We mould and assemble battery pet toys for one large pet-goods brand, which reopens our price every year. It wants a self-driving toy car that an indoor cat can chase, trailing a lure.

1. 200,000 cars a year. Works cost up to USD 6.00 with tail and lure, without handset; expect to be asked for 3 % less each year.
2. Without its tail: at most 85 mm long, 75 wide and 50 high. With tail and lure: 100 mm high. Mass up to 85 g.
3. Top speed 1 m/s on hard floors, plus a slower pace. It must turn on the spot.
4. 1.5 hours of play per charge, at a mean 0.74 W from one 3.7 V cell certified to IEC 62133 and UN 38.3.
5. Full charge within 90 minutes from USB-C, 5 V and 1 A. Plugs with bodies up to 12.5 x 6.5 mm must fit.
6. It sees walls and furniture and turns away without touching them, at either speed.
7. Knocked over, it rights itself. Left alone it sleeps; a touch wakes it.
8. It obeys our 2.4 GHz handset at 10 m.
9. It survives 50 N down on the roof, and 30 N on the front or a side. A paw may pin it while it runs.
10. Hair gets everywhere. Wheels stay on at a 30 N pull, yet come off by hand below 60 N for cleaning.
11. Tail and lure are sold as refills and change by hand. The tail must also carry a second lure of 2 g.
12. We are an injection moulder with a hand assembly line. Our presses take moulds with one side slide at most, and the line keeps one screw size.

The designer's answer:

## What the cat does to it

The worst load is 50 N on the roof of a car of about 71 g. Near one side, a single rear wheel may take nearly all of it; over the nose, the small front wheel may. A pinned wheel is next: rotor and gears stop dead, and I estimate 100 mN m at the wheel, far above any motor torque. Hair decides how the wheels are held.

The price decides the rest. Whatever can be the same piece on both sides shares one mould, except the tyres with their handed flutes, and nothing is added that the two motors can do.

## Steering, and fitting two motors between the wheels

| Choice | Taken | Alternative | Why it loses |
|---|---|---|---|
| Steering | Two driven rear wheels at different speeds | One drive motor and a steered nose | At 45° of lock and a 44.5 mm wheelbase it turns about a point 44.5 mm off its centreline, not on the spot; the steering actuator costs extra |
| Motors | Across the car, side by side | End to end on one line | 2 x (15 mm can + 10.2 mm gears and cover) = 50.4 mm; with 13.5 mm per wheel and gap, 77 mm against 75 |
| Reduction | Three stages, 27:1 | Two stages, 9:1 | About 5 mN m at stall: 2 x 5 / 18 = 0.56 N of push, under the car's 0.70 N weight |
| Nose | Fixed roller | Swivelling castor | A 12 mm roller with 4 mm trail sweeps a 20 mm circle; in the roller's place, that and its wall run into the front of the cell |

The body is a capsule 73 mm long with flat flanks 40 mm apart. The gear case leans 45° up and forward from the axle, which leaves the low space ahead of it for the cell.

## Speed and torque at each wheel

The motor is a brushed flat can of 10 x 12 x 15 mm: 17,000 rpm free, 0.8 mN m at a 0.5 A stall. The stages are 9:27, 8:24 and 8:24 teeth, at about 73 % efficiency.

- Speed: against an estimated running load of 2 mN m the wheel makes 550 rpm. 550/60 x 2π x 0.018 = 1.04 m/s. The controller gives the motors a mean of 3.7 V at most, since a full cell's 4.2 V would drive the car faster.
- Torque: the driver limits current to 0.43 A. 0.8 x 0.43/0.5 x 27 x 0.73 gives 13.6 mN m; I count on 13.
- Starting: I estimate that the nose lifts at 5 m/s², so the controller ramps starts and reversals at 2.6 m/s². Braking presses the nose down, so it slows the car at 4 m/s². Full torque is kept for righting.

The first stage has module 0.3. The other two, which take the shock, have 0.4. The output gear's teeth are 3.3 mm wide and should bear about 115 mN m. Acetal and PA6 alternate along the train, so no gear runs on its own plastic.

Each half-shaft is 3 mm steel on two plain bearing lands, one in the frame and one in the cover. Its weakest section under a pounce is the 2 mm inner stub, at the shoulder. With 50 N on one tyre the inner land takes 50 x 4.6/14.4 = 16 N, and 16 x 7.3 / 0.785 = 149 MPa; 304 yields at about 205 MPa even when annealed, and higher when cold-worked.

There is no encoder and no brake. The controller reads motor current and cuts the drive after 1 s of stall.

## A nose that slides sideways

The acetal roller is 12 mm across and 3.2 wide, with a fully rounded rim, so it touches the floor on a narrow crown and can slip sideways in a spin. Its 1.5 mm pin spans 3.7 mm between the cheeks: 50 x 3.7/4 / 0.331 = 140 MPa.

The price of this simple nose is scrub on rugs. The cheeks also hang 1.8 mm above the floor, against 4 mm for the belly.

## Wheels that hold against a cat and yield to a hand

Four fingers in the hub snap into the shaft's groove, and a flat beyond it drives the wheel. Each finger opens with about 4 N. The barb slopes 30° going on and 55° coming off; at friction 0.3 that gives 17 N and 48 N. A shoulder on the shaft takes the pull through the output gear into the cover.

A collar on the side panel reaches 1.2 mm into the hub's skirt, so hair has no straight way to the shaft. The silicone tyre stretches over the hub's rim and is keyed to it.

## Shells, tail and lure

Two 1.6 mm ABS shells meet at half height. Under the visor the seam climbs, so the lower shell alone is the bumper. Ribs in both shells clasp the gear case and carry a pounce into it. Four screws from below close the body.

The tail is a stiff TPE rod with a ring. It props the overturned car so that a tyre can grip. Two barbed prongs hold it, at an estimated 15 N. The nylon lure hook springs over the ring.

## Eyes, cell and leads

Two infrared emitters and a photodiode look through a visor of infrared-passing PC. Black tunnels run to within 0.3 mm of it, so that its inner face does not mirror light into the receiver.

A 300 mAh protected cell holds 1.11 Wh, or 1.5 h at 0.74 W. It weighs under 8 g, so the mass limit is no obstacle, but the run time has no reserve.

The main board lies over the cell and carries the radio, motor driver and an accelerometer for waking and righting. A small port board on the left has the USB socket, charger, key and indicator. Four plugs join everything: cell (2 cores), motors (4), sensor (5) and port (7). No lead crosses a moving joint.

## Materials and moulds

| Pieces | Material | Process | What it asks of the shape |
|---|---|---|---|
| Shells, side panels, hubs, fork, gear frame, covers, baffle | ABS | Injection moulding | 0.6° draft; one slide in the fork, for its pin hole |
| Visor | PC | Injection moulding, polished cavity | Gate on a hidden edge |
| Tyres, pad | Silicone | Compression moulding | Undercuts that peel off |
| Roller, first and output gears | Acetal | Injection moulding | Rounded tooth roots; the roller parts on its crown |
| Pinions, second gears, lure holder | PA6 | Injection moulding | One slide for the holder's cup |
| Tail | TPE | Injection moulding | Parting in the ring's plane |
| Half-shafts, roller pin | Stainless steel 304 | Cold heading, rolling; the shaft's flat is ground | Steps that upset from wire |
| Boards | FR4 | Etching, reflow, hand soldering of leaded parts | Parts on flat boards |
| Cell tape | Foam | Die cutting | Flat outline |

At 400,000 half-shafts a year, heading saves the bar that turning would waste. Hubs, covers and gears are the same left and right. The gear frame matches itself when turned over, so it takes the same cover on each face.

Motors, cell, gear pins, connectors, key switch, optics, tassel and 14 screws of 1.7 x 5 mm are bought.

## Building and opening it

1. Fit roller and fork, tape, cell and main board to the lower shell.
2. Load motors, pins, gears and shafts into the frame; screw on the covers.
3. Draw the pad through the left panel and screw the port board behind it. Press both panels onto the covers and lower the whole in.
4. Slide in the sensor board and plug in the leads, the cell's last.
5. Screw the visor to the upper shell, close the shells, snap on the wheels, then fit tail and lure.

The owner removes the rear wheels, tail and lure by hand. Four screws open the body for repair.

## Against the brief

1. **Cost:** not costed. Quotes and assembly times must show USD 6.00 or less, and where 3 % can come off each year. Cost decides the shared mouldings, headed shafts, brushed motors and the lack of a steering actuator. Volume suits every process chosen.
2. **Size:** met, 73 x 67 x 44.5 mm against 85 x 75 x 50, and about 89 mm high with tail and hook against 100. **Mass:** about 71 g against 85, to be weighed.
3. **Speed:** 1.04 m/s by calculation, to be tested; the slow pace is 0.6 m/s. **Turning on the spot:** met by the layout; scrub on rugs to be tested.
4. **Play time:** exactly 1.5 h on paper, to be tested. Ageing takes the cell below that, so this stays open: a larger cell must be fitted in, or the buyer asked whether 1.5 h is meant for a new one. Certificates are a condition of buying the cell.
5. **Charging:** 60 minutes at 300 mA plus the taper, to be tested. The socket's mouth lies 0.8 mm below the panel, and a round-ended recess 12.1 mm high would keep the largest plug body out. The recess is therefore a rounded rectangle 13.3 mm high: a 12.5 x 6.5 mm body goes in with 0.4 mm of play above and below. That takes a little of the panel's grooves. The plug's engagement must be tried.
6. **Obstacles:** to be tested at both speeds. Grey cloth is the hardest, with an estimated sight of 0.20 m. Slowing as gently as it starts, the car would need 1.04²/(2 x 2.6) = 0.21 m. At 4 m/s² it needs 1.04²/(2 x 4) = 0.14 m, which leaves 0.06 m to react if the tyres grip. At the slow pace it needs 0.6²/(2 x 4) = 0.045 m. It has no eyes behind, so the controller never drives it backward except to right it; told to back up by the handset, the car turns round and drives that way.
7. **Righting:** one tyre can push 13/18 = 0.72 N and both 1.4 N, against 0.70 N of weight; to be tested. **Sleep and waking:** to be tested; standby is estimated under 15 µA.
8. **Handset at 10 m:** to be tested.
9. **Pounce and side loads:** shafts and roller pin hold the pounce by calculation; the front and side loads, and shells, visor, panels and gear case, to be tested. 30 N sideways at a tyre's edge puts 30 x 18/14.4 x 7.3/0.785 = 349 MPa into the stub, so the shaft's drawing must call for a higher yield. **Pinning:** 115 against 100 mN m, both estimates, to be tested.
10. **Wheel pull:** 48 N calculated, between 30 and 60; to be tested, since it rises and falls with friction. Above about 0.36 it passes 60 N, and the barb's 55° must be eased. Nothing seals the shaft against fine hair; a trial must settle whether it needs a seal. **Nose roller:** missed, as its pin is pressed in and the fork's screw sits inside the body; the fork must be made to release by hand from below.
11. **Refills:** hand forces to be tested. **Second lure:** met; 0.02 N on 51 mm of tail gives 0.02 x 51/4.2 = 0.24 MPa, trivial for the 3.5 mm rod.
12. **Shop limits:** met, with one slide at most and one screw size; the silicone, wire, foam and board pieces come from outside.

design.py (build123d, millimetres) builds the pieces and their assembly, and ends with product, the parts list, where each made piece names the folder of its shop programs. Its other words: bodies: what moves as one, the first standing still; joins: how the copies of a body hold; joints: a tree, each at 0 in the pose drawn; couples: gears, screws, belts and cables; rolls: how it runs on the floor; cables: drawn only; order: each copy with the way it comes from, and how far; show: about six seconds of the product at work; slack: loose by nature, but captive; along: threaded on before the wire is fixed; limbs: a latch, tab or flap that bends as part of its piece; yearly: how many are made in a year; spec: the ratings, loads, sizes and flows of such a product; drives: what moves each axis; tools: tool points with their payload. Part 1 of 2:

FILE: design.py
"""Self-driving cat toy car. x runs from nose to tail, the rear axle lies at x = 0, the car's left is -y."""

import functools
import math

from build123d import *


# Body: a slot in side view, crowned across, with flat flanks
NOSE_X, REAR_X, MID_Z = -31.5, -2.5, 22.5  # centres of the round ends
SEAM_X, SEAM_RISE, CHIN_H = -46.5, 35, 4.5  # two shells: their flush seam lies at MID_Z, and climbs into the visor's corners
BODY_R, CROWN_R, FLANK = 22, 26.5, 20
BELLY_Z, BELLY_R = 4, 6  # flat underside and its blend
WALL, RIB, DRAFT = 1.6, 1.1, 0.6
FLOOR_Z = BELLY_Z + WALL
TONGUE_T, TONGUE_H, TONGUE_Y, CHIN_Y = 0.7, 1.2, 16.5, 12  # the upper shell laps into the lower, but for the chin
LAMP_X, LAMP_Y, LAMP_D, LAMP_WALL = -28.2, -15, 4.6, 0.9  # the indicator glows through a spot that is thinned from inside
GAP = 0.1  # between mouldings that sit in each other

# Tapping screw 1.7 x 5 and its holes
SCREW_D, SCREW_L, HEAD_D, HEAD_H = 1.7, 5, 3.2, 1.4
PILOT_D, PILOT_L, CLEAR_D, BOSS_D, SEAT_T = 1.4, 4.8, 1.9, 3.6, 1.3
SHELL_SCREWS = [(-21.5, -13.3), (-21.5, 13.3), (9.6, -7), (9.6, 7)]
POST_D, POST_BORE, POST_Z = 5.3, 3.5, 29

# Visor
VISOR_LEAN, VISOR_OUT = 54, 14.4  # its middle looks so far above the horizon; where its outline is given
VISOR_L, VISOR_W, VISOR_R = 34.2, 27.4, 6.5
VISOR_TAPER = (45, 5)  # of its seat, along and across
VISOR_SCREW_X, LUG_Z, LUG_W, LUG_X = -30.5, 37.5, 4.6, -26.4
TAB_X, TAB_Y = -49.5, 9.5  # two tabs behind the nose

# Side panels and the pad
OPENING_R, PANEL_T = 12.6, 1.8
RIM_R, RIM_IN, RIM_Y = 13.5, 11.6, 16.6  # bevelled rim behind the shells
LOWER_STOPS, UPPER_STOPS = [(-38, -31), (-17, -9), (-5, 2)], [(-38, -33), (-19, -11), (-1, 4)]  # ribs behind the rims
STOP_LEAD = 0.5
PANEL_PEG_X, PANEL_PEG_D, PANEL_PEG_L, PANEL_GRIP = 12, 2.4, 2.8, 0.04  # pressed into the gear cover, along the case's x
GROOVE_PITCH, GROOVE_R, GROOVE_DEEP, GROOVE_LEAN, GROOVE_BORDER = 1.6, 0.65, 0.15, 30, 0.7
FIELD_X, FIELD_L, FIELD_H = -28.2, 19, 6  # smooth field on the right panel
COLLAR_D, COLLAR_H = 8.8, 2.4  # keeps hair off the shaft
PAD_L, PAD_H, PAD_R, PAD_T, PAD_SUNK = 17.6, 13.2, 2, 1.2, 0.8  # its recess takes a plug's body of 12.5 x 6.5
SCOOP_R, SCOOP_OUT, LIP_T = 4.5, 0.8, 0.7  # a nail gets under the pad's front end
USB_X, KEY_X = -35.8, -29.1  # behind the pad
FLAP_X, FLAP_SQUEEZE = -26.4, 0.3
STRAP_X, STRAP_T, STRAP_W = -25.1, 1.4, 7  # the pad's strap through the panel; it tears at about 70 N
FOOT_W, ANCHOR_D, ANCHOR_X, ANCHOR_PITCH = 5, 2, -25.6, 12.6  # its foot lies on two posts, which the port board shuts
KEY_WINDOW, KEY_WINDOW_X = (8.4, 9, 2.5), -28.6  # the pad spans it and gives under a finger
USB_SHELL, USB_MOUTH, USB_H = (8.94, 3.26), (8.34, 2.56), 5.5  # USB Type-C receptacle
USB_LEGS, USB_LEG_HOLE, USB_PEGS = (4.8, 4.3), 0.7, 7.5  # pitches of its four legs and two pegs
SWITCH_W, SWITCH_BODY, SWITCH_H, SWITCH_BUTTON, SWITCH_TRAVEL = 6, 3.5, 4.3, 3.5, 0.25

# Wheels; heights count from the tyre's inner face
WHEEL_R, WHEEL_Y, WHEEL_W = 18, 21, 12.5
CAP_R, CAP_RISE = 6.7, 0.6
TREAD_R, TREAD_Z, HEEL_R = 2.1, 3.3, 12.6
FLUTES, FLUTE_R = 20, 2.6
FLUTE_WAY = [(9.6, 0, -0.15), (14.2, 12, 0.4), (17.6, 27, -0.1)]  # radius, angle, depth
BEAD_R, BEAD_Z, BEAD_T = 14, 2.3, 1.5  # the hub's rim inside the tyre
TYRE_LINING = [(11, 7.2), (CAP_R, 9.3)]
HUB_RIBS, HUB_KEYS, KEY_W, HUB_WALL, HUB_BOSS_D = 8, 4, 2.4, 1.2, 5.5
# Four fingers of the hub snap into the shaft's groove. Each opens with 4 N and 2 % of strain, and at friction 0.3 the wheel
# goes on with 17 N and comes off with 48 N, before its tyre would strip
FINGER_L, FINGER_SLIT, BARB_IN, BARB_OUT = 6.4, 1, 30, 55  # the barb's two slopes, from the axis

# Nose roller
ROLLER_X, ROLLER_R, ROLLER_W = -44.5, 6, 3.2
ROLLER_PIN_D, PIN_L, PIN_KNURL_L = 1.5, 8, 1.8
CHEEK_R, CHEEK_Y = 4.4, 0.6
FORK_X, FORK_L, FORK_W, FORK_R, FORK_TOP = -44, 14.6, 10.8, 4.5, 12.8
FORK_SCREW = (-42.8, -3.6)

# Tail, lure and tassel
SEAT_LEAN, SEAT_SUNK, TAIL_LEAN = 44, 0.75, 21
FLARE = [(0, 11.6, 44), (1, 8.2, 40), (2.3, 5.8, 33), (4.2, 4.4, 26), (7.5, 3.8, 21)]  # along the rod, diameter, lean
FLARE_EDGE, ROD_D, NECK_AT = 0.4, 3.5, 28.4
NECK = [(0, ROD_D, ROD_D), (2, 3.3, 3.9), (3.8, 2.9, 5.4), (5.7, 2, 8.4)]  # the rod spreads into the ring: along, thick, wide
RING_AT, RING_R, RING_WIRE = 42.2, 8.7, 3
PLUG_X, PLUG_Y, PLUG_R, PLUG_BACK, SOCKET_Z = 4, 4.6, 1.2, -0.6, 31
PLUG_BARB, PLUG_SLOT, PRONG_L = 0.6, 1.4, 4.5  # the tail and the lure come off by hand, to be changed
LURE_SWING = 31
HOLDER_D, HOLDER_L = 8.6, 21.4
HOLDER_BORE, HOLDER_DEEP, TASSEL_ROOT = 5.6, 13.6, 10
HOOK_IN, HOOK_W, HOOK_LEG, HOLDER_NECK = 2.5, 2.6, 3.2, 6.2
HOOK_SLIT, SLIT_LEAN, SLIT_DROP = 1.5, 30, 1.4
TASSEL_L, TASSEL_FRINGE, TASSEL_SPREAD, TASSEL_NECK, TASSEL_LOCKS = 39, 6, 17.5, 4.6, 26

# Gear case: x runs from the axle to the motors, z along the axle; one side is the other turned about x
CASE_LEAN, CASE_R, DECK, CASE_WEB = 45, 6.4, 8.2, 1.2
MOTOR_AT, MOTOR_D, MOTOR_FLATS, MOTOR_L = (14, 5.7), 12, 10, 15
MOTOR_BOSS_D, MOTOR_BOSS_H, MOTOR_SHAFT_D, MOTOR_SHAFT_L = 4, 1, 1, 4.2
MOTOR_PLAY, MOTOR_SPARE, CRUSH_W, CRUSH = 0.08, 0.3, 0.4, 0.04  # four crush ribs grip the can, which has room beside and behind it
TERMINALS, TERMINAL_L = [(-3.4, 1.6), (3.4, 1.6)], 2.2
FINE, COARSE = 0.3, 0.4  # modules of the motor's stage, and of the two that take the shock of a pounce
SHIFT, BACKLASH, ROOT_FILLET = 0.4, 0.12, 0.3  # in modules, as are the heights of the teeth
PINION_ADDENDUM, PINION_DEDENDUM, WHEEL_DEDENDUM = 0.9, 1.45, 1.15
WHEEL_ADDENDUM = {FINE: 1.25, COARSE: 1.15}  # the contact ratio is 1.2 with all play taken up, and stays over 1 at the limits of the mouldings
MOTOR_TEETH, FIRST_TEETH, STEP_TEETH, WHEEL_TEETH = 9, 27, 8, 24  # 9:27, 8:24, 8:24 give 27:1
FIRST_Z, SECOND_Z, OUTPUT_Z, END_PLAY = 8.6, 10.6, 12.6, 0.15
FACE, STEP_FACE, OUTPUT_FACE = 1.6, 2.3, 3.3  # the output gear's teeth bear 115 mN m, nine times the stall
GEAR_PIN_D, GEAR_PIN_L, PIN_BOSS_D, RUNNING = 1, 10, 2.8, 0.08  # the pins lie snug and shut in between frame and cover
COVER_T, HOOD_T, HOOD_ROOM, HOOD_Z = 1.1, 1, 0.3, 13
OUTPUT_HUB_D, OUTPUT_L = 5, OUTPUT_FACE + END_PLAY
SHAFT_D, STUB_D, SHAFT_FROM, SHAFT_L, SHAFT_FLAT, SHAFT_LEAD = 3, 2, 4.5, 27.5, 2.5, 0.3  # a 3 mm D-shaft; its stub passes the second gear
SHOULDER_D, SHOULDER_L, KNURL_RISE = 4, 0.5, 0.08  # the shoulder takes the pull on a wheel
LAND, AXLE_PLAY, RELIEF = 1.6, 0.1, 0.4  # the axle runs on two short lands, which bear an offset of 0.2 between frame and cover
CATCH, CATCH_D, SLIP = (21.2, 22.4), 2.5, 0.05  # the groove for the hub's fingers; a deeper barb would not strip off its core
PINION_GRIP = 0.05  # on the knurl of the motor's shaft
JOURNAL_D, JOURNAL_END = 5.4, 20.5
CASE_SCREWS, CASE_PEGS, PEG_D = [(20.2, 0), (4.7, -8.3)], [(7.6, -9.9), (19.4, 8.6)], 1.4
CRADLE_Y, CRADLE_Z, SADDLE_Z = 5, 16, 34

# Cell, boards and baffle
CELL_X, CELL_L, CELL_W, CELL_T, CELL_BOARD = -19.4, 31.5, 20, 6, 4.5
CELL_WIRE_D, CLIP_X, CLIP_Y, CLIP_Z = 1, -38.4, 13.1, 12  # a fork under the main board holds the cell's leads clear of the panel
TAPE_L, TAPE_W, TAPE_R, TAPE_T = 24, 16, 1, 0.5
BOARD_T, MAIN_Z, BOARD_HOLE = 1, 16, 2
MAIN_OUTLINE = [(-48.5, -8.3), (-39.7, -8.3), (-39.7, -11), (-25, -11), (-25, -9.7), (-16.6, -9.7), (-16.6, 9.7), (-25, 9.7), (-25, 16.3), (-39.7, 16.3), (-39.7, 8.3), (-48.5, 8.3)]
MAIN_SCREWS = [(-28.2, 13.3), (-37.2, -8.4)]
PORT_OUTLINE = [(-40, 11.5), (-24.8, 11.5), (-24.8, 37), (-37, 37), (-40, 34)]
PORT_SCREWS = [(-29.6, 14), (-36.4, 29.8)]
PORT_Y = FLANK - PAD_SUNK - USB_H  # the port board's front
SENSOR_X, SENSOR_W, SENSOR_Z, SENSOR_H = -42.3, 20, 23, 11  # the sensor board's front and lower edge
SENSOR_OUTLINE = [(-SENSOR_W / 2, SENSOR_Z), (SENSOR_W / 2, SENSOR_Z), (SENSOR_W / 2, SENSOR_Z + SENSOR_H), (-SENSOR_W / 2, SENSOR_Z + SENSOR_H)]
EYES, EYE_BORE, BAFFLE_L, BAFFLE_GAP = [(-5.2, 28.5), (0, 28.5), (5.2, 28.5)], 4.1, 10, 0.3
SLOT_DEEP, SLOT_TOP, SLOT_PLAY = 1.3, 29, 0.12
EYE_PITCH, EYE_HOLE = 2.54, 0.9
BOARD_CORNER, WIRE_PITCH, WIRE_HOLE, WIRE_D = 0.6, 1.27, 0.6, 0.6
PORT_WIRES = [(-33.7 + k * WIRE_PITCH, 30.8) for k in range(7)]
SENSOR_WIRES = [(-6.8 + k * WIRE_PITCH, 32.6) for k in range(5)]
SERIES = {"PicoBlade": (1.25, 1.5, -1.15, 2.05, 4.2, 0.5), "PH": (2, 1.95, -2.8, 1.7, 6, 0.75)}  # pitch, end, front, back, height, hole
SOCKETS = {  # series, pins, middle of the pins on the main board, angle
    "cell": ("PH", 2, (-35.3, 13.9), 0),
    "motor": ("PicoBlade", 4, (-26.9, 7.1), 180),
    "sensor": ("PicoBlade", 5, (-35.4, 7.1), 180),
    "port": ("PicoBlade", 7, (-28.3, -7.8), 0),
}
SOCKET_WALL, PLUG_PROUD = 0.45, 1.2

UP = (Align.CENTER, Align.CENTER, Align.MIN)
DOWN = (Align.CENTER, Align.CENTER, Align.MAX)
SLOPE = math.tan(math.radians(DRAFT))


def polar(radius, angle, about=(0, 0)):
    return about[0] + radius * math.cos(math.radians(angle)), about[1] + radius * math.sin(math.radians(angle))


def bearing(start, end):
    return math.degrees(math.atan2(end[1] - start[1], end[0] - start[0]))


# Places that follow from the sizes
FIRST_CENTRES = FINE * (MOTOR_TEETH + FIRST_TEETH) / 2
STEP_CENTRES = COARSE * (STEP_TEETH + WHEEL_TEETH) / 2
SECOND_AT = (STEP_CENTRES, 0)
_reach = math.dist(SECOND_AT, MOTOR_AT)
FIRST_AT = polar(STEP_CENTRES, bearing(SECOND_AT, MOTOR_AT) + math.degrees(math.acos((_reach**2 + STEP_CENTRES**2 - FIRST_CENTRES**2) / (2 * _reach * STEP_CENTRES))), SECOND_AT)
MOTOR_Z = MOTOR_L + MOTOR_SPARE - DECK  # the motor's front
GEAR_PIN_Z, THRUST_Z = MOTOR_Z + END_PLAY, OUTPUT_Z + OUTPUT_L + END_PLAY
FLAT_Y = WHEEL_Y + FINGER_L
ANCHORS = [(ANCHOR_X, MID_Z + side * ANCHOR_PITCH / 2) for side in (-1, 1)]
CASE = Plane((0, 0, WHEEL_R), x_dir=Vector(-1, 0, 0).rotate(Axis.Y, CASE_LEAN), z_dir=(0, 1, 0))
RIGHT, LEFT = CASE.location, CASE.location * Rot(180, 0, 0)
SIDE = Plane.XZ.location  # z points to the car's left
MAIN = Pos(0, 0, MAIN_Z)
PORT = SIDE * Pos(0, 0, PORT_Y - BOARD_T)
SENSOR = Plane((SENSOR_X + BOARD_T, 0, 0), x_dir=(0, -1, 0), z_dir=(-1, 0, 0)).location
TAIL_ROOT = Vector(REAR_X, 0, MID_Z) + Vector(0, 0, BODY_R - SEAT_SUNK).rotate(Axis.Y, SEAT_LEAN)
TAIL = Pos(TAIL_ROOT) * Rot(0, TAIL_LEAN, 0)
RING_TOP = (TAIL * Pos(0, 0, RING_AT + RING_R)).position
HOOK_DROP = HOOK_IN - RING_WIRE / 2 - 0.05
LURE = Pos(RING_TOP) * Rot(0, -LURE_SWING, 0) * Pos(0, 0, -HOOK_DROP)
SLIT = Pos(-HOOK_IN, 0, -SLIT_DROP) * Rot(0, SLIT_LEAN, 0)  # in the hook; x points into its eye


# Shapes that several pieces share
def peg(x, y, d, root, tip):
    """A round post or core pin along z: d at its tip, with draft toward its root."""
    long = abs(tip - root)
    return Solid.make_cone(d / 2 + long * SLOPE, d / 2, long, Plane((x, y, root), z_dir=(0, 0, tip - root)))


def rib(x0, x1, y0, y1, root, tip, corner=0):
    """A rib or pocket along z: these sizes at its tip, with draft toward its root."""
    with BuildPart() as block:
        for z, grow in ((root, abs(tip - root) * SLOPE), (tip, 0)):
            with BuildSketch(Plane.XY.offset(z)):
                with Locations(((x0 + x1) / 2, (y0 + y1) / 2)):
                    size = abs(x1 - x0) + 2 * grow, abs(y1 - y0) + 2 * grow
                    RectangleRounded(*size, corner + grow) if corner else Rectangle(*size)
        loft(ruled=True)
    return block.part


def drilled(x, y, d, mouth, floor, lead=0.2, slope=0):
    """A hole along z with a lead-in at its mouth."""
    way = math.copysign(1, floor - mouth)
    with BuildPart() as hole:
        with BuildSketch(Plane.XZ):
            Polygon((0, mouth), (d / 2 + lead, mouth), (d / 2, mouth + way * lead), (d / 2 - slope * abs(floor - mouth), floor), (0, floor), align=None)
        revolve(axis=Axis.Z)
    return hole.part.moved(Pos(x, y))


def pilot(x, y, mouth, deep):
    """The cored hole for a tapping screw; deep is signed along z."""
    return drilled(x, y, PILOT_D, mouth, mouth + deep, slope=SLOPE)


@functools.cache
def capsule(inset):
    """The body's skin, or the surface so far inside it."""
    edge = BODY_R - CROWN_R + math.sqrt((CROWN_R - inset) ** 2 - FLANK**2)
    with BuildPart() as body:
        for x, way in ((NOSE_X, -1), (REAR_X, 1)):
            with BuildSketch(Plane.YZ.offset(x)) as section:
                with BuildLine():
                    ThreePointArc((-FLANK, MID_Z + edge), (0, MID_Z + BODY_R - inset), (FLANK, MID_Z + edge))
                    Polyline((FLANK, MID_Z + edge), (FLANK, MID_Z), (-FLANK, MID_Z), (-FLANK, MID_Z + edge))
                make_face()
            revolve(axis=Axis((x, 0, MID_Z), (0, way, 0)), revolution_arc=180)
        extrude(body.faces().filter_by(Axis.X).sort_by(Axis.X)[0], REAR_X - NOSE_X, dir=(1, 0, 0))
        split(bisect_by=Plane.XY.offset(BELLY_Z + inset))
        fillet(body.faces().sort_by(Axis.Z)[0].edges(), BELLY_R - inset)
    return body.part


def flank_slot(radius):
    """The outline of a side panel, in side view."""
    with BuildSketch() as slot:
        with Locations(((NOSE_X + REAR_X) / 2, MID_Z)):
            SlotCenterToCenter(REAR_X - NOSE_X, 2 * radius)
    return slot.sketch


def across(outline, half):
    """A side view, drawn through the car's width."""
    with BuildPart() as prism:
        with BuildSketch(Plane.XZ):
            add(outline)
        extrude(amount=half, both=True)
    return prism.part


def seam_line(inset, half):
    """The body's plan at the seam, so far inside the skin."""
    reach = CROWN_R - inset
    with BuildSketch() as plan:
        with BuildLine():
            front, back, end = NOSE_X + CROWN_R - BODY_R, REAR_X - CROWN_R + BODY_R, math.sqrt(reach**2 - half**2)
            ThreePointArc((front - end, half), (front - reach, 0), (front - end, -half))
            Line((front - end, -half), (back + end, -half))
            ThreePointArc((back + end, -half), (back + reach, 0), (back + end, half))
            Line((back + end, half), (front - end, half))
        make_face()
    return plan.sketch


def chin():
    """The room under the seam where it climbs toward the visor: the lower shell alone is the bumper."""
    top = SEAM_X - CHIN_H / math.tan(math.radians(SEAM_RISE))
    with BuildSketch() as outline:
        Polygon((SEAM_X, MID_Z), (top, MID_Z + CHIN_H), (NOSE_X - 2 * BODY_R, MID_Z + CHIN_H), (NOSE_X - 2 * BODY_R, MID_Z), align=None)
    return across(outline.sketch, 2 * FLANK)


def lap(outside, inside, grow):
    """The tongue or its rebate, between these depths under the skin: round the rear and along each cheek."""
    with BuildSketch() as plan:
        add(seam_line(outside, TONGUE_Y + grow))
        add(seam_line(inside, TONGUE_Y + 1), mode=Mode.SUBTRACT)
        with Locations((NOSE_X - BODY_R, 0)):
            Rectangle(BODY_R, 2 * (CHIN_Y - grow), mode=Mode.SUBTRACT)
    with BuildPart() as strip:
        with BuildSketch(Plane.XY.offset(MID_Z - TONGUE_H - grow)):
            add(plan.sketch)
        extrude(amount=TONGUE_H + CHIN_H - 1)
    return strip.part


@functools.cache
def window(gap):
    """The tapered seat of the visor."""
    look = Vector(-1, 0, 0).rotate(Axis.Y, VISOR_LEAN)
    facing = Plane((NOSE_X, 0, MID_Z), x_dir=(0, 1, 0), z_dir=look)
    along, wide = (2 * math.tan(math.radians(a)) for a in VISOR_TAPER)
    with BuildPart() as seat:
        for rise in (-4, 10):
            with BuildSketch(facing.offset(VISOR_OUT + rise)):
                RectangleRounded(VISOR_W + rise * wide - 2 * gap, VISOR_L + rise * along - 2 * gap, VISOR_R - gap)
        loft(ruled=True)
    return seat.part


def case_outline(radius):
    """The gear case, seen along the axle."""
    x, y = MOTOR_AT
    with BuildSketch() as outline:
        Polygon((0, 0), (x - FIRST_CENTRES, -y), (x + 2, -y), (x + 2, y), (x - FIRST_CENTRES, y), align=None)
        offset(amount=radius)
    return outline.sketch


def case_room():
    with BuildPart() as room:
        with BuildSketch(CASE):
            add(case_outline(CASE_R - (CRADLE_Y - RIB / 2) * SLOPE))
        extrude(amount=DECK, both=True)
    return room.part


def fork_plug(grow, top):
    """The roller fork's plug, or the well round it."""
    return rib(FORK_X - FORK_L / 2 - grow, FORK_X + FORK_L / 2 + grow, -FORK_W / 2 - grow, FORK_W / 2 + grow, 0, top, FORK_R + grow)


def tail_socket(grow, root, tip):
    x = TAIL_ROOT.X + PLUG_BACK
    return rib(x - PLUG_X / 2 - grow, x + PLUG_X / 2 + grow, -PLUG_Y / 2 - grow, PLUG_Y / 2 + grow, root, tip, PLUG_R + grow)


def panel_stops(spans, root, tip):
    """Ribs behind the rims of both side panels, with a lead-in for the rim."""
    with BuildPart() as stops:
        for span in spans:
            add(rib(*span, RIM_Y - GAP - RIB, RIM_Y - GAP, root, tip))
        chamfer(stops.edges().group_by(Axis.Z)[-1 if tip > root else 0].group_by(Axis.Y)[-1], STOP_LEAD)
        mirror(about=Plane.XZ)
    return stops.part


def visor_lug(root, tip):
    return rib(VISOR_SCREW_X - LUG_W / 2, LUG_X + RIB, -LUG_W / 2, LUG_W / 2, root, tip)


# The shells
def make_lower_shell():
    stop_z = MID_Z - RIM_IN - 0.5
    with BuildPart() as inside:
        for x, y in SHELL_SCREWS:
            add(peg(x, y, POST_D, 0, POST_Z))
        add(fork_plug(GAP + RIB, FORK_TOP + SEAT_T))  # well of the roller
        add(rib(ROLLER_X - 2, ROLLER_X - 2 + RIB, -3, 3, FORK_TOP, MAIN_Z))  # carries the main board's nose
        for x, y in MAIN_SCREWS:
            add(peg(x, y, BOSS_D, 0, MAIN_Z))
        x, y = MAIN_SCREWS[1]
        add(rib(x - BOSS_D / 2, x + RIB / 2, y, -FORK_W / 2 + 2, 0, FORK_TOP))  # ties that boss to the well
        add(rib(SENSOR_X, x, y - RIB, y, 0, MAIN_Z - 1))  # and to the sensor's post
        for side in (-1, 1):
            edge = side * (SENSOR_W / 2 + GAP)
            add(rib(SENSOR_X - 2 * BOARD_T - GAP, SENSOR_X + 2 * BOARD_T + GAP, edge - side * SLOT_DEEP, edge + side * RIB, 0, SLOT_TOP))
            add(rib(-2.6, CASE_R - 1.5, side * CRADLE_Y - RIB / 2, side * CRADLE_Y + RIB / 2, 0, CRADLE_Z))  # cradle of the gear case
            add(rib(-15, -10, side * (CELL_W / 2 + 0.5), side * (CELL_W / 2 + 0.5 + RIB), 0, FLOOR_Z + 3))  # pocket of the cell
        add(panel_stops([(NOSE_X - BODY_R, NOSE_X - RIM_IN - 0.5)], 0, MID_Z - TONGUE_H - 0.5))
        add(panel_stops(LOWER_STOPS, 0, stop_z))
        add(rib(CLIP_X - RIB / 2, CLIP_X + RIB / 2, CLIP_Y - CELL_WIRE_D - RIB, RIM_Y - RIB / 2, 0, MAIN_Z - 0.4))  # fork for the cell's leads
        add(rib(CLIP_X - RIB, CLIP_X + RIB, CLIP_Y - CELL_WIRE_D, CLIP_Y + CELL_WIRE_D, MAIN_Z, CLIP_Z), mode=Mode.SUBTRACT)
        add(case_room(), mode=Mode.SUBTRACT)
        add(capsule(WALL / 2), mode=Mode.INTERSECT)
    with BuildPart() as shell:
        add(capsule(0))
        add(capsule(WALL), mode=Mode.SUBTRACT)
        with BuildPart(mode=Mode.SUBTRACT):  # all above the seam
            with Locations((NOSE_X, 0, MID_Z)):
                Box(6 * BODY_R, 3 * FLANK, 2 * BODY_R, align=UP)
            add(chin(), mode=Mode.SUBTRACT)
        add(window(0), mode=Mode.SUBTRACT)
        add(across(flank_slot(OPENING_R), FLANK + 1), mode=Mode.SUBTRACT)
        with BuildSketch(Plane.XY.offset(MID_Z - TONGUE_H)):  # the chin's inside draws upward
            add(seam_line(WALL, TONGUE_Y))
        extrude(amount=TONGUE_H + CHIN_H, taper=-DRAFT, mode=Mode.SUBTRACT)
        add(lap(WALL - TONGUE_T - GAP, 2 * WALL, 2 * GAP), mode=Mode.SUBTRACT)
        add(inside.part)
        add(fork_plug(GAP, FORK_TOP), mode=Mode.SUBTRACT)
        add(drilled(*FORK_SCREW, CLEAR_D, FORK_TOP + SEAT_T, FORK_TOP - 1), mode=Mode.SUBTRACT)
        for x, y in SHELL_SCREWS:
            add(peg(x, y, POST_BORE, 0, POST_Z - SEAT_T), mode=Mode.SUBTRACT)
            add(drilled(x, y, CLEAR_D, POST_Z, POST_Z - 2 * SEAT_T), mode=Mode.SUBTRACT)
        for x, y in MAIN_SCREWS:
            add(pilot(x, y, MAIN_Z, -PILOT_L - 1), mode=Mode.SUBTRACT)
        add(rib(SENSOR_X - BOARD_T - SLOT_PLAY, SENSOR_X + BOARD_T + SLOT_PLAY, -SENSOR_W / 2 - GAP, SENSOR_W / 2 + GAP, SLOT_TOP + 1, SENSOR_Z), mode=Mode.SUBTRACT)
    return shell.part


def make_upper_shell():
    roof = MID_Z + BODY_R + 1
    with BuildPart() as inside:
        for side in (-1, 1):
            add(rib(-18, 1.5, side * CRADLE_Y - RIB / 2, side * CRADLE_Y + RIB / 2, roof, SADDLE_Z))  # saddle on the gear case
        add(case_room(), mode=Mode.SUBTRACT)
        for x, y in SHELL_SCREWS:
            add(peg(x, y, BOSS_D, roof, POST_Z))
        add(panel_stops(UPPER_STOPS, roof, MID_Z + RIM_IN + 0.5))
        add(tail_socket(RIB, roof, SOCKET_Z))
        add(rib(LUG_X, LUG_X + RIB, -LUG_W / 2, LUG_W / 2, roof, LUG_Z))  # the visor's lug hangs on this web
        add(capsule(WALL / 2), mode=Mode.INTERSECT)
    with BuildPart() as shell:
        add(capsule(0))
        add(capsule(WALL), mode=Mode.SUBTRACT)
        split(bisect_by=Plane.XY.offset(MID_Z))
        add(across(flank_slot(OPENING_R), FLANK + 1), mode=Mode.SUBTRACT)
        add(chin(), mode=Mode.SUBTRACT)
        add(peg(LAMP_X, LAMP_Y, LAMP_D, MID_Z, roof) & capsule(LAMP_WALL), mode=Mode.SUBTRACT)
        add(inside.part)
        add(lap(WALL - TONGUE_T, WALL - 0.02, 0))
        add(window(0), mode=Mode.SUBTRACT)
        add(visor_lug(LUG_Z, LUG_Z - SEAT_T))
        add(drilled(VISOR_SCREW_X, 0, CLEAR_D, LUG_Z - SEAT_T, LUG_Z), mode=Mode.SUBTRACT)
        with Locations(Pos(TAIL_ROOT) * Rot(0, SEAT_LEAN, 0)):  # flat seat of the tail
            Cylinder(FLARE[0][1], 2, align=UP, mode=Mode.SUBTRACT)
        add(tail_socket(0, roof, SOCKET_Z), mode=Mode.SUBTRACT)
        for x, y in SHELL_SCREWS:
            add(pilot(x, y, POST_Z, roof - POST_Z) & capsule(WALL + GAP), mode=Mode.SUBTRACT)
    return shell.part


def make_visor():
    roof = MID_Z + BODY_R + 1
    with BuildPart() as inside:
        for side in (-1, 1):
            add(rib(NOSE_X - BODY_R, TAB_X + RIB, side * TAB_Y - 0.55, side * TAB_Y + 0.55, roof, MID_Z))
        add(window(GAP), mode=Mode.INTERSECT)
        for side in (-1, 1):
            add(rib(TAB_X, TAB_X + RIB, side * TAB_Y - 0.55, side * TAB_Y + 0.55, roof, MID_Z))
        add(rib(SENSOR_X - 2, SENSOR_X + 2, -0.5, 0.5, roof, SENSOR_Z + SENSOR_H + GAP))  # keeps the sensor in its slots
        add(peg(VISOR_SCREW_X, 0, BOSS_D, roof, LUG_Z))
        add(capsule(WALL / 2), mode=Mode.INTERSECT)
    with BuildPart() as visor:
        add(capsule(0))
        add(capsule(WALL), mode=Mode.SUBTRACT)
        add(window(GAP / 2), mode=Mode.INTERSECT)
        add(inside.part)
        add(pilot(VISOR_SCREW_X, 0, LUG_Z, MID_Z + BODY_R - WALL - GAP - LUG_Z), mode=Mode.SUBTRACT)
    return visor.part


# Side panels: x and y are the car's x and z, z runs outward from its middle
def pad_outline(grow):
    with BuildSketch() as outline:
        with Locations((NOSE_X, MID_Z)):
            RectangleRounded(PAD_L + 2 * grow, PAD_H + 2 * grow, PAD_R + grow)
    return outline.sketch


def scoop_outline(grow):
    with BuildSketch() as outline:
        with Locations((NOSE_X - PAD_L / 2 - SCOOP_OUT + SCOOP_R, MID_Z)):
            Circle(SCOOP_R + grow)
    return outline.sketch


def side_panel(smooth):
    """A grooved panel; the grooves spare the outline "smooth"."""
    edge, back = OPENING_R - GAP, FLANK - PANEL_T
    bevel = RIM_R - edge
    with BuildPart() as grooves:
        with Locations(((NOSE_X + REAR_X) / 2, MID_Z, FLANK + GROOVE_R - GROOVE_DEEP)):
            with GridLocations(GROOVE_PITCH, 0, 35, 1):
                with Locations(Rot(0, 0, GROOVE_LEAN)):
                    Cylinder(GROOVE_R, 4 * edge, rotation=(90, 0, 0))
        with BuildSketch(Plane.XY.offset(back)):
            add(flank_slot(edge - GROOVE_BORDER))
            add(smooth, mode=Mode.SUBTRACT)
            with Locations((0, WHEEL_R)):
                Circle(COLLAR_D / 2 + GROOVE_BORDER, mode=Mode.SUBTRACT)
        extrude(amount=PANEL_T + GAP, mode=Mode.INTERSECT)
    with BuildPart() as panel:
        with BuildSketch(Plane.XY.offset(RIM_Y)):
            add(flank_slot(RIM_R))
        extrude(amount=back - GAP - bevel - RIM_Y, taper=DRAFT)
        for rise, taper in ((bevel, 45), (PANEL_T + GAP, DRAFT)):
            extrude(panel.faces().sort_by(Axis.Z)[-1], rise, taper=taper)
        with BuildSketch(Plane.XY.offset(RIM_Y)):
            add(flank_slot(RIM_IN))
        extrude(amount=back - RIM_Y, taper=2, mode=Mode.SUBTRACT)
        add(grooves.part, mode=Mode.SUBTRACT)
        add(peg(0, WHEEL_R, COLLAR_D, FLANK, FLANK + COLLAR_H))
        add(peg(0, WHEEL_R, COLLAR_D - 2 * RIB, FLANK + COLLAR_H, FLANK), mode=Mode.SUBTRACT)
        add(drilled(0, WHEEL_R, JOURNAL_D + 2 * GAP, back, FLANK, 0.4), mode=Mode.SUBTRACT)
        with Locations((*polar(PANEL_PEG_X, 180 - CASE_LEAN, (0, WHEEL_R)), back)):
            Cylinder(PANEL_PEG_D / 2, PANEL_PEG_L, align=DOWN)
        chamfer(panel.faces().sort_by(Axis.Z)[0].edges(), SHAFT_LEAD)
    return panel.part


def make_left_panel():
    back = FLANK - PANEL_T
    with BuildPart() as panel:
        add(side_panel(pad_outline(GROOVE_BORDER) + scoop_outline(GROOVE_BORDER)))
        with BuildSketch(Plane.XY.offset(FLANK)):
            add([pad_outline(0.05), scoop_outline(0)])
        extrude(amount=-PAD_SUNK, mode=Mode.SUBTRACT)
        with BuildSketch(Plane.XY.offset(back)):
            with Locations((USB_X, MID_Z)):
                SlotOverall(USB_SHELL[0] + 0.3, USB_SHELL[1] + 0.3, rotation=90)
            with Locations((KEY_WINDOW_X, MID_Z)):
                RectangleRounded(*KEY_WINDOW)
            with Locations((STRAP_X, MID_Z)):
                RectangleRounded(STRAP_T, STRAP_W, 0.5)
        extrude(amount=PANEL_T, mode=Mode.SUBTRACT)
        for at in ANCHORS:
            add(peg(*at, ANCHOR_D - GAP, back, PORT_Y))
        for x, z in PORT_SCREWS:
            add(peg(x, z, BOSS_D, back, PORT_Y))
            add(pilot(x, z, PORT_Y, PILOT_L), mode=Mode.SUBTRACT)
    return panel.part


def make_right_panel():
    with BuildSketch() as field:
        with Locations((FIELD_X, MID_Z + 1)):
            RectangleRounded(FIELD_L, FIELD_H, 1)
    with BuildPart() as panel:
        add(side_panel(field.sketch))
        mirror(about=Plane.XY, mode=Mode.REPLACE)
    return panel.part


def foot_outline():
    """The pad's foot behind the panel; it passes round the switch."""
    with BuildSketch() as outline:
        with Locations((ANCHOR_X, MID_Z)):
            SlotCenterToCenter(ANCHOR_PITCH, FOOT_W, rotation=90)
        with Locations((STRAP_X - STRAP_T / 2, MID_Z)):
            RectangleRounded(FOOT_W, STRAP_W, 0.5, align=(Align.MAX, Align.CENTER), mode=Mode.SUBTRACT)
    return outline.sketch


def make_pad():
    seat, back = FLANK - PAD_SUNK, FLANK - PANEL_T
    with BuildPart() as pad:
        with BuildSketch(Plane.XY.offset(seat)):
            add(pad_outline(0))
        extrude(amount=PAD_T)
        fillet(pad.faces().sort_by(Axis.Z)[-1].edges(), 0.4)
        with BuildSketch(Plane.XY.offset(seat)):  # plugs the USB Type-C mouth
            with Locations((USB_X, MID_Z)):
                SlotOverall(USB_MOUTH[0] + FLAP_SQUEEZE, USB_MOUTH[1] + FLAP_SQUEEZE, rotation=90)
        extrude(amount=-1)
        chamfer(pad.faces().sort_by(Axis.Z)[0].edges(), FLAP_SQUEEZE)
        add(peg(KEY_X, MID_Z, 2.4, seat, PORT_Y + SWITCH_H + 2 * GAP))  # plunger on the switch
        with Locations((NOSE_X - PAD_L / 2, MID_Z, seat)):  # lip for a nail
            Box(2 * PAD_T, PAD_H, PAD_T - LIP_T, align=UP, mode=Mode.SUBTRACT)
        with BuildSketch(Plane.XY.offset(seat)):
            with Locations((STRAP_X, MID_Z)):
                RectangleRounded(STRAP_T, STRAP_W, 0.5)
        extrude(amount=back - seat)
        with BuildSketch(Plane.XY.offset(back)):
            add(foot_outline())
            with Locations(*ANCHORS):
                Circle(ANCHOR_D / 2, mode=Mode.SUBTRACT)
        extrude(amount=-STRAP_T)
    return pad.part


# Wheels
def tread_line():
    """The tyre's outside, from its heel to the cap."""
    with BuildLine() as line:
        centre = (WHEEL_R - TREAD_R, TREAD_Z)
        Line((HEEL_R, 0), polar(TREAD_R, -70, centre))
        tread = ThreePointArc(polar(TREAD_R, -70, centre), (WHEEL_R, TREAD_Z), polar(TREAD_R, 37, centre))
        dome = TangentArc(tread @ 1, (CAP_R, WHEEL_W - CAP_RISE), tangent=tread % 1)
    return line.line, dome


def tyre_lining():
    """The room inside the tyre, down to the hub's rim."""
    with BuildPart() as room:
        with BuildSketch(Plane.XZ):
            with BuildLine():
                ThreePointArc((BEAD_R, BEAD_Z + BEAD_T), *TYRE_LINING)
                Polyline(TYRE_LINING[1], (0, TYRE_LINING[1][1]), (0, BEAD_Z), (BEAD_R, BEAD_Z), (BEAD_R, BEAD_Z + BEAD_T))
            make_face()
        revolve(axis=Axis.Z)
    return room.part


@functools.cache
def make_left_tyre():
    outside, dome = tread_line()
    way = []
    for radius, angle, depth in FLUTE_WAY:
        r, z = polar(dome.radius + FLUTE_R - depth, math.degrees(math.acos((radius - dome.arc_center.X) / dome.radius)), tuple(dome.arc_center))
        way.append((*polar(r, angle), z))
    with BuildPart() as flute:
        with BuildLine():
            arc = ThreePointArc(*way)
        with BuildSketch(Plane(arc @ 0, z_dir=arc % 0)):
            Circle(FLUTE_R)
        sweep()
    with BuildPart() as tyre:
        with BuildSketch(Plane.XZ):
            with BuildLine():
                add(outside)
                Polyline(dome @ 1, TYRE_LINING[1], (CAP_R, BEAD_Z + 1), (HEEL_R, BEAD_Z + 1), (HEEL_R, 0))
            make_face()
        revolve(axis=Axis.Z)
        add(tyre_lining(), mode=Mode.SUBTRACT)
        with BuildSketch(Plane.XY.offset(BEAD_Z)):  # keys in the notches of the hub
            with PolarLocations(BEAD_R, HUB_KEYS, 180 / HUB_RIBS):
                Rectangle(2 * (BEAD_R - HEEL_R - GAP), KEY_W)
        extrude(amount=BEAD_T)
        with PolarLocations(0, FLUTES):
            add(flute.part, mode=Mode.SUBTRACT)
    return tyre.part


def make_right_tyre():
    with BuildPart() as tyre:
        add(make_left_tyre())
        mirror(about=Plane.XZ.rotated((0, 0, 180 / HUB_RIBS)), mode=Mode.REPLACE)
    return tyre.part


def make_hub():
    top, inner, base, lean = WHEEL_W - CAP_RISE, CAP_R - HUB_WALL, 0.2, (WHEEL_W - 2) * SLOPE
    bore, mouth, edge = (SHAFT_D + SLIP) / 2, SHAFT_D / 2 + 0.2, CATCH[1] - WHEEL_Y
    lead, hold = (math.tan(math.radians(slope)) for slope in (BARB_IN, BARB_OUT))
    with BuildPart() as ribs:
        for k in range(HUB_RIBS):
            add(rib(CAP_R - 0.5, HEEL_R - 0.6, -0.5, 0.5, base + 1, TYRE_LINING[1][1]).rotate(Axis.Z, k * 360 / HUB_RIBS))
        with BuildPart(mode=Mode.INTERSECT):
            add(tyre_lining())
            Cylinder(HEEL_R, BEAD_Z, align=UP)
    with BuildPart() as slit:
        add(rib(-HUB_BOSS_D / 2 - 0.5, HUB_BOSS_D / 2 + 0.5, -FINGER_SLIT / 2, FINGER_SLIT / 2, 0, FINGER_L))
        fillet(slit.faces().sort_by(Axis.Z)[-1].edges().filter_by(Axis.X), 0.4 * FINGER_SLIT)
    with BuildPart() as hub:
        with BuildSketch(Plane.XZ):
            with BuildLine():
                TangentArc((0, WHEEL_W), (CAP_R, top), tangent=(1, 0))
                Polyline((CAP_R, top), (CAP_R + lean, base + 1.4), (HEEL_R - HUB_WALL - GAP, base + 1.4), (HEEL_R - HUB_WALL, BEAD_Z + BEAD_T),
                         (BEAD_R, BEAD_Z + BEAD_T), (BEAD_R, BEAD_Z), (HEEL_R, BEAD_Z), (HEEL_R - GAP, base), (inner + lean, base), (inner, top - 1.2),
                         (HUB_BOSS_D / 2 + lean, WHEEL_W - 1.4), (HUB_BOSS_D / 2, 0), (0, 0), (0, WHEEL_W))
            make_face()
        revolve(axis=Axis.Z)
        add(ribs.part)
        for k in range(HUB_RIBS // 2):  # tie the boss to the column, above its fingers
            add(rib(HUB_BOSS_D / 2 - 0.5, inner + 0.5, -RIB / 2, RIB / 2, top - 0.6, FINGER_L + 0.5).rotate(Axis.Z, k * 720 / HUB_RIBS))
        with BuildSketch(Plane.XY.offset(BEAD_Z)):
            with PolarLocations(BEAD_R, HUB_KEYS, 180 / HUB_RIBS):
                Rectangle(2 * (BEAD_R - HEEL_R - GAP), KEY_W)
        extrude(amount=BEAD_T, mode=Mode.SUBTRACT)
        with BuildSketch(Plane.XY.offset(FINGER_L)):  # the shaft's flat drives the wheel
            Circle(bore)
            with Locations((SHAFT_FLAT + SLIP, 0)):
                Rectangle(SHAFT_D, 2 * SHAFT_D, mode=Mode.SUBTRACT)
        extrude(amount=SHAFT_FROM + SHAFT_L + GAP - FLAT_Y, mode=Mode.SUBTRACT)
        with BuildSketch(Plane.XZ):  # the barb bears on the groove's outer edge
            Polygon((0, 0), (mouth, 0), (CATCH_D / 2, (mouth - CATCH_D / 2) / lead), (CATCH_D / 2, edge - (SHAFT_D - CATCH_D) / 2 / hold),
                    (bore, edge + SLIP / 2 / hold), (bore, FINGER_L), (0, FINGER_L), align=None)
        revolve(axis=Axis.Z, mode=Mode.SUBTRACT)
        for angle in (0, 90):
            add(slit.part.rotate(Axis.Z, angle), mode=Mode.SUBTRACT)
    return hub.part


# Nose roller
def make_roller():
    with BuildPart() as roller:
        with BuildSketch(Plane.XZ):
            SlotOverall(2 * ROLLER_R, ROLLER_W)
            split(bisect_by=Plane.YZ)
        revolve(axis=Axis.Z)
        Cylinder(ROLLER_PIN_D / 2 + GAP, ROLLER_W, mode=Mode.SUBTRACT)
        chamfer(roller.edges().filter_by(GeomType.CIRCLE).group_by(SortBy.RADIUS)[0], 0.3)
    return roller.part


def make_roller_fork():
    with BuildPart() as cheek:
        with BuildSketch(Plane.XZ):
            with BuildLine():
                dome = TangentArc((0, ROLLER_R - CHEEK_R), polar(CHEEK_R, -3, (0, ROLLER_R)), tangent=(1, 0))
                side = PolarLine(dome @ 1, 5, 87)
                Polyline(side @ 1, (0, (side @ 1).Y), dome @ 0)
            make_face()
        revolve(axis=Axis.Z)
    with BuildPart() as fork:
        add(fork_plug(0, FORK_TOP))
        add(capsule(0), mode=Mode.INTERSECT)
        with Locations((ROLLER_X, -CHEEK_Y, 0), (ROLLER_X, CHEEK_Y, 0)):
            add(cheek.part)
        add(roller_slot(), mode=Mode.SUBTRACT)
        add(roller_pin_hole(), mode=Mode.SUBTRACT)
        add(pilot(*FORK_SCREW, FORK_TOP, -PILOT_L), mode=Mode.SUBTRACT)
    return fork.part


def roller_slot(grow=0):
    """The roller's arch, open at its crown."""
    with BuildSketch() as outline:
        with Locations((ROLLER_X, 0)):
            SlotCenterToCenter(2 * ROLLER_R, 2 * (ROLLER_R + 0.5 + grow), rotation=90)
            Rectangle(ROLLER_R + 2 + 2 * grow, 3 * FORK_TOP)
    half = ROLLER_W / 2 + 2 * GAP + grow
    with BuildPart() as slot:
        add(across(outline.sketch, FORK_W))
        add(rib(ROLLER_X - 2 * ROLLER_R, ROLLER_X + 2 * ROLLER_R, -half, half, 0, FORK_TOP), mode=Mode.INTERSECT)
    return slot.part


def pin_profile():
    """The roller's pin, with the knurl on the end that goes in last."""
    radius, crest, lead = ROLLER_PIN_D / 2, (ROLLER_PIN_D + KNURL_RISE) / 2, SHAFT_LEAD / 2
    return [(0, 0), (crest, 0), (crest, PIN_KNURL_L - lead), (radius, PIN_KNURL_L), (radius, PIN_L - lead), (radius - lead, PIN_L), (0, PIN_L)]


def make_roller_pin():
    with BuildPart() as pin:
        with BuildSketch(Plane.XZ):
            Polygon(*pin_profile(), align=None)
        revolve(axis=Axis.Z)
    return pin.part


def roller_pin_hole():
    return Solid.make_cylinder(ROLLER_PIN_D / 2, 2 * FORK_W, Plane((ROLLER_X, -PIN_L / 2, ROLLER_R), z_dir=(0, 1, 0)))


# Tail: z runs along the rod from the middle of its seat
def tail_plug():
    """The keyed plug, split into two barbed prongs that hold with about 15 N; it stands upright in the car."""
    x = TAIL_ROOT.X + PLUG_BACK
    with BuildPart() as plug:
        add(tail_socket(0, TAIL_ROOT.Z + 5, SOCKET_Z))
        for drop, along, wide in ((0, 0, 0), (0.4, 0, PLUG_BARB), (2.2, -0.5, -0.3)):
            with BuildSketch(Plane.XY.offset(SOCKET_Z - drop)):
                with Locations((x, 0)):
                    RectangleRounded(PLUG_X + 2 * along, PLUG_Y + 2 * wide, PLUG_R + along)
        loft(ruled=True)
        with Locations((x, 0, SOCKET_Z + PRONG_L)):
            Box(2 * PLUG_X, PLUG_SLOT, 2 * PRONG_L, align=DOWN, mode=Mode.SUBTRACT)
        split(bisect_by=Plane(Pos(TAIL_ROOT) * Rot(0, SEAT_LEAN, 0)), keep=Keep.BOTTOM)
    return plug.part.moved(TAIL.inverse())


def make_tail():
    seat = Plane(Rot(0, SEAT_LEAN - TAIL_LEAN, 0))
    lift = seat.z_dir * FLARE_EDGE
    with BuildPart() as tail:
        with BuildSketch(seat):
            Circle(FLARE[0][1] / 2)
        extrude(amount=FLARE_EDGE)
        for along, d, lean in FLARE:
            with BuildSketch(Plane(Pos(lift * (1 - along / FLARE[-1][0])) * Pos(0, 0, along) * Rot(0, lean - TAIL_LEAN, 0))):
                Circle(d / 2)
        loft()
        with Locations((0, 0, FLARE[-1][0])):
            Cone(FLARE[-1][1] / 2, ROD_D / 2, NECK_AT - FLARE[-1][0], align=UP)
        for along, thick, wide in NECK:
            with BuildSketch(Plane.XY.offset(NECK_AT + along)):
                Circle(wide / 2) if thick == wide else Ellipse(thick / 2, wide / 2)
        loft()
        with Locations(Pos(0, 0, RING_AT) * Rot(0, 90, 0)):
            Torus(RING_R, RING_WIRE / 2)
        add(tail_plug())
    return tail.part


# Lure: the origin is the middle of the hook's bow
def holder_bore(past=1):
    return peg(0, 0, HOLDER_BORE, -HOLDER_L - past, HOLDER_DEEP - HOLDER_L)


def make_lure_holder():
    with BuildPart() as hook:
        with BuildSketch(Plane.XZ):
            with Locations((0, -HOLDER_NECK)):
                SlotCenterToCenter(2 * HOLDER_NECK, HOLDER_D - 2 * GAP, rotation=90)
            with Locations((0, -HOOK_LEG / 2)):
                SlotCenterToCenter(HOOK_LEG, 2 * HOOK_IN, rotation=90, mode=Mode.SUBTRACT)
        extrude(amount=HOOK_W / 2, both=True)
        fillet([edge for face in hook.faces().filter_by(Axis.Y) for edge in face.edges()], 0.5)
        with Locations(SLIT):
            Box(2 * HOOK_IN, HOLDER_D, HOOK_SLIT, mode=Mode.SUBTRACT)
    with BuildPart() as holder:
        with Locations((0, 0, -HOLDER_L)):
            Cylinder(HOLDER_D / 2, HOLDER_L - HOLDER_NECK, align=UP)
        fillet(holder.edges().filter_by(GeomType.CIRCLE), 0.5)
        add(hook.part)
        add(holder_bore(), mode=Mode.SUBTRACT)
    return holder.part


def make_tassel():
    root, spread = -HOLDER_L + 0.5, math.tan(math.radians(TASSEL_SPREAD))
    neck = TASSEL_NECK / 2 / spread
    apex, reach = root + neck, neck + TASSEL_L
    uneven = lambda k: k * 0.618 % 1
    with BuildPart() as tassel:
        for drop in (neck - 0.5, reach):
            with BuildSketch(Plane.XY.offset(apex - drop)):
                Polygon(*[polar(drop * spread * ((0.7 if k % 2 else 0.93) + 0.12 * uneven(k)), k * 180 / TASSEL_LOCKS) for k in range(2 * TASSEL_LOCKS)], align=None)
        loft(ruled=True)
        with BuildSketch(Plane.XZ):
            fringe = [polar(reach - 0.5 - (TASSEL_FRINGE if k % 2 else 2 * uneven(k)), k * TASSEL_SPREAD / 9.6 - 90, (0, apex)) for k in range(1, 12)]
            Polygon((0, apex - reach - 1), (reach / 2, apex - reach - 1), *fringe[::-1], (0, apex - reach + 0.5), align=None)
        revolve(axis=Axis.Z, mode=Mode.SUBTRACT)
        with Locations((0, 0, root)):
            Cylinder(HOLDER_BORE / 2, TASSEL_ROOT, align=UP)
    return tassel.part


# Drive
def tip_radius(module, teeth, shift):
    """The pinions, which are shifted outward, are topped to keep a land."""
    return module * (teeth / 2 + shift + (PINION_ADDENDUM if shift > 0 else WHEEL_ADDENDUM[module]))


def toothed(module, teeth, shift):
    """An involute spur gear, 20 degrees, with rounded roots and a tooth on +x."""
    pitch, pressure = module * teeth / 2, math.radians(20)
    base, root = pitch * math.cos(pressure), pitch - module * ((PINION_DEDENDUM if shift > 0 else WHEEL_DEDENDUM) - shift)
    tip = tip_radius(module, teeth, shift)
    involute = lambda r: math.tan(math.acos(base / r)) - math.acos(base / r)
    half = lambda r: math.degrees((math.pi / 2 + 2 * shift * math.tan(pressure) - BACKLASH / 2) / teeth + involute(pitch) - involute(r))
    fillet_r = ROOT_FILLET * module
    foot = root + fillet_r
    low, run = max(foot, base), math.degrees(fillet_r / root)
    with BuildSketch() as gear:
        with BuildLine():
            for k in range(teeth):
                at = 360 * k / teeth
                for side in (-1, 1):
                    ThreePointArc(*[polar(r, at + side * half(r)) for r in (low, (low + tip) / 2, tip)])
                    if foot < low:
                        Line(polar(foot, at + side * half(low)), polar(low, at + side * half(low)))
                    RadiusArc(polar(foot, at + side * half(low)), polar(root, at + side * (half(low) + run)), -side * fillet_r)
                Line(polar(tip, at - half(tip)), polar(tip, at + half(tip)))
                Line(polar(root, at + half(low) + run), polar(root, at + 360 / teeth - half(low) - run))
        make_face()
    return gear.sketch


def meshing(angle, teeth, at, mate_teeth, mate_at):
    """The angle at which a mate's gap meets this gear's tooth."""
    line = bearing(at, mate_at)
    return line + 180 + (180 - (angle - line) * teeth) / mate_teeth


def make_pinion():
    with BuildPart() as pinion:
        extrude(toothed(FINE, MOTOR_TEETH, SHIFT), STEP_FACE)
        add(drilled(0, 0, MOTOR_SHAFT_D - PINION_GRIP, 0, STEP_FACE, 0.15), mode=Mode.SUBTRACT)
    return pinion.part


def stepped_gear(module, teeth, length):
    with BuildPart() as gear:
        extrude(toothed(module, teeth, -SHIFT), FACE)
        extrude(toothed(COARSE, STEP_TEETH, SHIFT), length)
        add(drilled(0, 0, GEAR_PIN_D + RUNNING, 0, length), mode=Mode.SUBTRACT)
    return gear.part


def make_first_gear():
    return stepped_gear(FINE, FIRST_TEETH, FACE + STEP_FACE)


def make_second_gear():
    return stepped_gear(COARSE, WHEEL_TEETH, OUTPUT_Z + OUTPUT_L - SECOND_Z)


def make_output_gear():
    with BuildPart() as gear:
        extrude(toothed(COARSE, WHEEL_TEETH, -SHIFT), OUTPUT_FACE)
        Cylinder(OUTPUT_HUB_D / 2, OUTPUT_L, align=UP)
        add(drilled(0, 0, SHAFT_D, OUTPUT_L, 0), mode=Mode.SUBTRACT)
        add(drilled(0, 0, SHOULDER_D + GAP, 0, SHOULDER_L, GAP), mode=Mode.SUBTRACT)
    return gear.part


def shaft_profile():
    """Radius and length from the inner end, as headed; the knurl is drawn at its crests."""
    radius, stub, gear = SHAFT_D / 2, STUB_D / 2, OUTPUT_Z - SHAFT_FROM
    crest = radius + KNURL_RISE / 2
    return [(0, 0), (stub - SHAFT_LEAD / 2, 0), (stub, SHAFT_LEAD / 2), (stub, gear), (SHOULDER_D / 2, gear), (SHOULDER_D / 2, gear + SHOULDER_L),
            (crest, gear + SHOULDER_L), (crest, gear + OUTPUT_L - SHAFT_LEAD), (radius, gear + OUTPUT_L),
            (radius, SHAFT_L - 2 * SHAFT_LEAD), (radius - SHAFT_LEAD, SHAFT_L), (0, SHAFT_L)]

def make_half_shaft():
    """A shoulder and a knurl for the output gear; a groove and a flat for the wheel."""
    with BuildPart() as shaft:
        with BuildSketch(Plane.XZ):
            Polygon(*shaft_profile(), align=None)
            with Locations((CATCH_D / 2, CATCH[0] - SHAFT_FROM)):
                Rectangle(SHAFT_D, CATCH[1] - CATCH[0], align=Align.MIN, mode=Mode.SUBTRACT)
        revolve(axis=Axis.Z)
        with Locations((SHAFT_FLAT, 0, FLAT_Y - GAP - SHAFT_FROM)):
            Box(SHAFT_D, SHAFT_D, SHAFT_L, align=UP, mode=Mode.SUBTRACT)
    return shaft.part


def motor_section(grow):
    with BuildSketch() as section:
        Circle(MOTOR_D / 2 + grow)
        Rectangle(2 * MOTOR_D, MOTOR_FLATS + 2 * grow, mode=Mode.INTERSECT)
    return section.sketch


def motor_pocket():
    """Open at the far deck, closed by the wall that the motor's front bears on. A crush rib stands on each of its four sides."""
    deep = MOTOR_Z + DECK
    with BuildPart() as pocket:
        with BuildSketch(Plane.XY.offset(-DECK)):
            add(motor_section(MOTOR_PLAY + deep * SLOPE))
        extrude(amount=deep, taper=DRAFT)
        for angle, size in ((0, MOTOR_D), (90, MOTOR_FLATS), (180, MOTOR_D), (270, MOTOR_FLATS)):
            crest = size / 2 - CRUSH
            with BuildPart(mode=Mode.PRIVATE) as crush:
                with BuildSketch(Plane.XZ):
                    Polygon((crest, MOTOR_Z), (crest, 3 - DECK), (crest + 0.4, -DECK), (size, -DECK), (size, MOTOR_Z), align=None)
                extrude(amount=CRUSH_W, both=True)
                add(rib(0, size, -CRUSH_W / 2, CRUSH_W / 2, MOTOR_Z, -DECK), mode=Mode.INTERSECT)
            add(crush.part.rotate(Axis.Z, angle), mode=Mode.SUBTRACT)
    return pocket.part.moved(Pos(*MOTOR_AT))


def both_sides(shape):
    return [shape, shape.rotate(Axis.X, 180)]


def make_gear_frame():
    with BuildPart() as hollow:  # cores the frame out round the axle, either side of a rib
        with BuildSketch(Plane.XY.offset(DECK)):
            add(case_outline(CASE_R - RIB - DECK * SLOPE))
            with Locations((MOTOR_AT[0] - MOTOR_D / 2 - RIB - 0.2, 0)):
                Rectangle(30, 30, align=(Align.MIN, Align.CENTER), mode=Mode.SUBTRACT)
        extrude(amount=CASE_WEB / 2 - DECK, taper=DRAFT)
        add(rib(-CASE_R, MOTOR_AT[0], -RIB / 2, RIB / 2, 0, DECK), mode=Mode.SUBTRACT)
        x, y = CASE_SCREWS[1]
        for side in (-1, 1):
            add(rib(x - BOSS_D / 2, MOTOR_AT[0], side * (y + BOSS_D / 2), side * 2 * y, 0, DECK, BOSS_D / 2 - 0.2), mode=Mode.SUBTRACT)
    with BuildPart() as frame:
        extrude(case_outline(CASE_R), DECK, both=True, taper=DRAFT)
        add(both_sides(hollow.part), mode=Mode.SUBTRACT)
        add(both_sides(peg(0, 0, STUB_D + RELIEF + 2 * HOOD_T, 0, SECOND_Z - 0.5)))
        add(both_sides(peg(*SECOND_AT, PIN_BOSS_D, 0, SECOND_Z - END_PLAY)))
        add(both_sides(peg(*FIRST_AT, PIN_BOSS_D, DECK, FIRST_Z - END_PLAY)))
        for at in CASE_PEGS:
            add(both_sides(peg(*at, PEG_D, DECK, DECK + COVER_T)))
        add(both_sides(motor_pocket()), mode=Mode.SUBTRACT)
        (x, y), land = CASE_SCREWS[1], SHAFT_FROM + LAND
        for hole in (drilled(*MOTOR_AT, MOTOR_BOSS_D + 0.05, MOTOR_Z, DECK, 0.3),
                     drilled(0, 0, STUB_D + RELIEF, SECOND_Z - 0.5, land + RELIEF / 2, 0.1, SLOPE),
                     drilled(0, 0, STUB_D + AXLE_PLAY, land + RELIEF / 2, SHAFT_FROM - END_PLAY, AXLE_PLAY),
                     drilled(*FIRST_AT, GEAR_PIN_D, FIRST_Z - END_PLAY, MOTOR_Z),
                     drilled(*SECOND_AT, GEAR_PIN_D, SECOND_Z - END_PLAY, GEAR_PIN_Z),
                     *(pilot(*at, DECK, -PILOT_L - 2) for at in (*CASE_SCREWS, (x, -y)))):
            add(both_sides(hole), mode=Mode.SUBTRACT)
    return frame.part


def hull(rounds, grow):
    """The outline round these circles, which are given anticlockwise."""
    middle = tuple(sum(at[k] for at, _ in rounds) / len(rounds) for k in (0, 1))
    with BuildSketch() as outline:
        for (a, ra), (b, rb) in zip(rounds, rounds[1:] + rounds[:1]):
            out = bearing(a, b) - math.degrees(math.acos((ra - rb) / math.dist(a, b)))
            Polygon(polar(ra + grow, out, a), polar(rb + grow, out, b), b, middle, a, align=None)
            with Locations(a):
                Circle(ra + grow)
    return outline.sketch


def hood_outline(grow):
    """Round the gears of one side."""
    wheel = tip_radius(COARSE, WHEEL_TEETH, -SHIFT)
    return hull([((0, 0), wheel), (SECOND_AT, wheel), (MOTOR_AT, tip_radius(FINE, MOTOR_TEETH, SHIFT)), (FIRST_AT, tip_radius(FINE, FIRST_TEETH, -SHIFT))], grow)


def crown_outline(grow):
    """Round the wide last stage."""
    return hull([((0, 0), tip_radius(COARSE, WHEEL_TEETH, -SHIFT) - 0.1), (SECOND_AT, tip_radius(COARSE, STEP_TEETH, SHIFT))], grow)
